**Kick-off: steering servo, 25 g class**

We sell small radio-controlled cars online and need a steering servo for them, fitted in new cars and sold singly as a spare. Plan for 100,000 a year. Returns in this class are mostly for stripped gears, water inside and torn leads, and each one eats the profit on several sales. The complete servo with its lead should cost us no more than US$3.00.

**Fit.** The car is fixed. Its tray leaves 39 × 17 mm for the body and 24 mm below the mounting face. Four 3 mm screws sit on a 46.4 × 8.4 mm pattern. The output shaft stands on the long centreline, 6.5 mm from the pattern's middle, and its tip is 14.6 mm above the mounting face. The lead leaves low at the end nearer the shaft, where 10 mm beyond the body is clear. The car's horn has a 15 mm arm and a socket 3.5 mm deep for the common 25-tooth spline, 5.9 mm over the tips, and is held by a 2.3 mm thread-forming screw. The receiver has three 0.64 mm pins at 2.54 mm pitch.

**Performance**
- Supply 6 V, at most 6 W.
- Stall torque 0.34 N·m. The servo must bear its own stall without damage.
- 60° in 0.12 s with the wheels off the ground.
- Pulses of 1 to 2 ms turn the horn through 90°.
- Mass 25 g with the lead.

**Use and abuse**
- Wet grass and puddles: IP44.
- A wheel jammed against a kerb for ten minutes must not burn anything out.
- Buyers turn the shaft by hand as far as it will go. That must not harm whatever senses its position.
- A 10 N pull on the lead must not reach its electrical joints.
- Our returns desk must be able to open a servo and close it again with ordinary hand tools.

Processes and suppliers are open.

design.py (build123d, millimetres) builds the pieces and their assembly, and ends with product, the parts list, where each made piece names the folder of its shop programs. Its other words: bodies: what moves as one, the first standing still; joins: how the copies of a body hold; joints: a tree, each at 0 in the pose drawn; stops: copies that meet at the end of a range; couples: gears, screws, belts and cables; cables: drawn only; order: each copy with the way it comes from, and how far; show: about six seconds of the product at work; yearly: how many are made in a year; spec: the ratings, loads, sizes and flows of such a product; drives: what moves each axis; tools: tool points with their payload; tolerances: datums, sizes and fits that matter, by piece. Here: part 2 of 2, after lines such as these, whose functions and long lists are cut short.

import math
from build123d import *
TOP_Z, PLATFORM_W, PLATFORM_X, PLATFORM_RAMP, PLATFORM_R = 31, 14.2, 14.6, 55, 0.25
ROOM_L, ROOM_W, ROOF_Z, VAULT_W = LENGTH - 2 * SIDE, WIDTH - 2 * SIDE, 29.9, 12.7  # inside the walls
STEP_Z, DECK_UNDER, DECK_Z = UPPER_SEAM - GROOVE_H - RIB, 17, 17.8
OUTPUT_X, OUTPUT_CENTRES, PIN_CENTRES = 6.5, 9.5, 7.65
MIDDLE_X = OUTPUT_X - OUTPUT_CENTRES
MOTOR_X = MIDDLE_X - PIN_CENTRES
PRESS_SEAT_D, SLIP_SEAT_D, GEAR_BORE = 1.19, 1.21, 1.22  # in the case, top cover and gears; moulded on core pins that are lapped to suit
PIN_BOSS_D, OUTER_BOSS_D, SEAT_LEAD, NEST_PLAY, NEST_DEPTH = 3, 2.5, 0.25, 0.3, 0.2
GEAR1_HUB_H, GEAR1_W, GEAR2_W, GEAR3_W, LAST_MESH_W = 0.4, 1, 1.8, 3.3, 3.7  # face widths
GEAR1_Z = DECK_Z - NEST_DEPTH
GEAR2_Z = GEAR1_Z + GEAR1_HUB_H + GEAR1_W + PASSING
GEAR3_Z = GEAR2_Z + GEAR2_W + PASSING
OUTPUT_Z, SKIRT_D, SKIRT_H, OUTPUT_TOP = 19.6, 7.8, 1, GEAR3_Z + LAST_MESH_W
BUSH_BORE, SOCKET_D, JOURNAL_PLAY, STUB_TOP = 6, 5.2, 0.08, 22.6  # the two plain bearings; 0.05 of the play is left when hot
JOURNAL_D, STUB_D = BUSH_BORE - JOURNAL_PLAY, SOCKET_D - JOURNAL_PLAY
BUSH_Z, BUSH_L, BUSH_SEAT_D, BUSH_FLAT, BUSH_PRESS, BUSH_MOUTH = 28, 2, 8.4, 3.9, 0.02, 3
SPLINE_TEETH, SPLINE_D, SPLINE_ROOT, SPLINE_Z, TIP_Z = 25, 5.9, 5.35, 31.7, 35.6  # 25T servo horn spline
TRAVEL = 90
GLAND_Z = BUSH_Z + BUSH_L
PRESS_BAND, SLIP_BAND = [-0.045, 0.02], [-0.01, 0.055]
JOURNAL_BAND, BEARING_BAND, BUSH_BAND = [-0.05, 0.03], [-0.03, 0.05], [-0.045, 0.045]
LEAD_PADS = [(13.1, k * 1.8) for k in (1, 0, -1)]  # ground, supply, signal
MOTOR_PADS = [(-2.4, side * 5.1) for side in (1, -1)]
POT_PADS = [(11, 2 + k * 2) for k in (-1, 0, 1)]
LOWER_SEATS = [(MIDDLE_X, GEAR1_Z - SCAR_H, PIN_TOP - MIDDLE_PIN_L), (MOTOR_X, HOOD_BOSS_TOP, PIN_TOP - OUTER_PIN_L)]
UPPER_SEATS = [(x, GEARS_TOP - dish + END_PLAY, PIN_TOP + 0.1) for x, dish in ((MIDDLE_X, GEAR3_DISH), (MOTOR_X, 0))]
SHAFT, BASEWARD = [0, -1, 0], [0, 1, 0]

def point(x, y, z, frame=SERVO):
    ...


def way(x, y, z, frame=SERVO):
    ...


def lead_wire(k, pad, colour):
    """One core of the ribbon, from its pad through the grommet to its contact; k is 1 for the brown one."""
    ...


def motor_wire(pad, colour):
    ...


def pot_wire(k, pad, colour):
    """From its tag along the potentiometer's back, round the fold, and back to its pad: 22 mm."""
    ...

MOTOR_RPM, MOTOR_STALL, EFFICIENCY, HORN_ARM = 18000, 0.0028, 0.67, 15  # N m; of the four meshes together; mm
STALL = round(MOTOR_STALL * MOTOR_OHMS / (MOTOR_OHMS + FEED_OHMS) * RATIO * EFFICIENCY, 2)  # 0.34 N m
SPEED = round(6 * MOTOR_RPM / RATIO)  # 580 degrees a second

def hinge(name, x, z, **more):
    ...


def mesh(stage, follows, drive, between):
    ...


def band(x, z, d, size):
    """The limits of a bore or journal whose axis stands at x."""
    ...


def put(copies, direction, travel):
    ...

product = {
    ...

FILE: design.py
    "bodies": {
        "case": ["Middle case-1"],
        "output": ["Output gear-1", "Potentiometer shaft-1"],
        "third gear": ["Third gear-1"],
        "second gear": ["Second gear-1"],
        "first gear": ["First gear-1"],
        "rotor": ["Motor rotor-1", "Motor pinion-1"],
    },
    # The potentiometer's shaft is pushed into its key. There it can lean 0.1 each way; the output's bearings stop it at 0.04, and take the side load.
    "joins": [
        ["Motor pinion-1", "Motor rotor-1", "press"],  # on the knurl
        ["Middle pin-1", "Middle case-1", "press"],  # down to the seat's floor; the top cover then shuts both pins in
        ["Outer pin-1", "Middle case-1", "press"],
        ["Output bush-1", "Top cover-1", "press"],  # up to a shoulder; the output gear's tab lies under it
        ["Motor-1", "Middle case-1", "glue"],  # against turning; its nose centres it, and the bottom cover's pad backs it
        ["Label-1", "Top cover-1", "glue"],  # self-adhesive
    ],
    "joints": [
        hinge("output", OUTPUT_X, TOP_Z, range=[-TRAVEL, TRAVEL]),
        hinge("third gear", MIDDLE_X, GEAR3_Z + 2),
        hinge("second gear", MOTOR_X, GEAR2_Z + 5),
        hinge("first gear", MIDDLE_X, GEAR1_Z + 1),
        hinge("rotor", MOTOR_X, DECK_UNDER),
    ],
    "stops": [{"joint": "output", "at": end, "between": ["Output gear-1", "Top cover-1"]} for end in (-TRAVEL, TRAVEL)],
    "couples": [
        mesh(3, "third gear", "output", ["Third gear-1", "Output gear-1"]),
        mesh(2, "second gear", "third gear", ["Second gear-1", "Third gear-1"]),
        mesh(1, "first gear", "second gear", ["First gear-1", "Second gear-1"]),
        mesh(0, "rotor", "first gear", ["Motor pinion-1", "First gear-1"]),
    ],
    # Rated at a third of stall. At stall, on one tooth and with its root's notch, gear 3 bears 85 MPa of its 130, the acetal gears
    # 65 to 70 of their 90 in bending, and gear 1 55. With the motor held, the output has about 2 degrees of free play.
    "drives": [{"joint": "output", "by": ["Motor-1", "Motor rotor-1"], "rated": round(STALL / 3, 2), "peak": STALL, "speed": SPEED, "brake": False}],
    "tools": [{"on": "Output gear-1", "at": point(OUTPUT_X + HORN_ARM, 0, TIP_Z), "payload_kg": 0.7}],  # acts through the car's horn, which isn't drawn
    # Supply: 4.8 to 6 V, 1 A at stall, from the receiver over the red and brown cores to J1; the board's regulator gives 3.3 V, 2 mA.
    # Command: pulses over the orange core to J1 and the controller U1; 1 to 2 ms turn the output 90 degrees, 0.5 to 2.5 ms 170.
    # Potentiometer: 3.3 V, wiper and ground over three wires to U1, whose 10 bits resolve 0.21 degrees, or 2.4 us of pulse.
    # Motor: bridge Q1 to Q4 (4 A), over J2 and two wires. U1 brakes it on target, and before it reverses, so that it never takes over 1 A.
    # U1 switches the motor off without pulses. Blocked, it gives full duty for 1 s and a third for 9 s, then rests the motor for 30 s:
    # a jam averages 0.6 W, and warms the winding by about 40 K.
    "cables": [
        *[lead_wire(k, pad, colour) for k, pad, colour in zip((1, 0, -1), LEAD_PADS, ("#7a4a40", "#e8401c", "#f9a825"))],
        *[motor_wire(pad, colour) for pad, colour in zip(MOTOR_PADS, ("red", "black"))],
        *[pot_wire(k, pad, colour) for k, pad, colour in zip((-1, 0, 1), POT_PADS, ("green", "yellow", "red"))],
    ],
    # Teeth, pins, journals and seal are greased. All eight wires are soldered to the board on the bench, the lead through its grommet.
    # The board lies beside the case while the potentiometer is screwed in; its two loose wires go to the motor's tags once it is in.
    "order": [
        {"put": ["Middle case-1"]},
        {"put": ["First gear-1"], "path": [way(0, 0, NEST_DEPTH + 0.1), way(0, 20, 0)]},
        put(["Middle pin-1", "Outer pin-1"], SHAFT, 20),
        {"group": "motor", "steps": [{"put": ["Motor-1", "Motor rotor-1"]}, put(["Motor pinion-1"], SHAFT, 6)]},
        put(["@motor"], BASEWARD, 25),
        put(["Potentiometer-1", "Potentiometer shaft-1"], BASEWARD, 30),
        put(["Potentiometer screw-1", "Potentiometer screw-2"], BASEWARD, 20),
        put(["Second gear-1"], SHAFT, 15),
        put(["Output gear-1"], SHAFT, 15),
        put(["Third gear-1"], SHAFT, 18),
        put(["Case gasket-1"], SHAFT, 22),
        {"group": "top", "steps": [{"put": ["Top cover-1"]}, put(["Shaft seal-1"], BASEWARD, 16), put(["Output bush-1"], BASEWARD, 16)]},
        put(["@top"], SHAFT, 22),
        put(["Control board-1"], BASEWARD, 12),
        put(["Grommet-1"], BASEWARD, 8),
        {"group": "base", "steps": [{"put": ["Bottom cover-1"]}, put(["Case gasket-2"], SHAFT, 10)]},
        put(["@base"], BASEWARD, 12),
        put([f"Case screw-{k}" for k in range(1, 5)], BASEWARD, 26),
        put(["Label-1"], SHAFT, 8),
        put(["Plug housing-1", "Plug contact-1", "Plug contact-2", "Plug contact-3"], [0, 0, 1], 20),
    ],
    "tolerances": {
        "Middle case": {"features": [*[band(x, floor + 1, PRESS_SEAT_D, PRESS_BAND) for x, _, floor in LOWER_SEATS],
                                     band(OUTPUT_X, OUTPUT_Z, STUB_D, JOURNAL_BAND)]},
        "Top cover": {"features": [*[band(x, ROOF_Z, SLIP_SEAT_D, SLIP_BAND) for x, _, _ in UPPER_SEATS],
                                   band(OUTPUT_X, BUSH_Z + 1, BUSH_SEAT_D, BUSH_BAND)]},
        "Output bush": {"features": [band(0, 1, BUSH_SEAT_D + BUSH_PRESS, BUSH_BAND), band(0, 1, BUSH_BORE + BUSH_PRESS, BEARING_BAND)]},
        "Output gear": {"features": [band(0, 1, SOCKET_D, BEARING_BAND), band(0, GLAND_Z - OUTPUT_Z, JOURNAL_D, JOURNAL_BAND)]},
        **{gear: {"features": [band(0, z, GEAR_BORE, SLIP_BAND)]}
           for gear, z in (("First gear", GEAR1_W), ("Second gear", OUTPUT_TOP - GEAR2_Z), ("Third gear", LAST_MESH_W))},
    },
    "show": [
        {"move": {"output": 45}, "seconds": 0.8},
        {"move": {"output": -45}, "seconds": 1.2},
        {"move": {"output": 85}, "seconds": 1.4},
        {"move": {"output": -85}, "seconds": 1.8},
        {"move": {"output": 0}, "seconds": 1},
    ],
    "spec": {
        "grams": 25, "volts": 6, "watts": 6, "ip": 44,
        "loads": [{"joint": "output", "newton_metres": STALL}],
    },
}
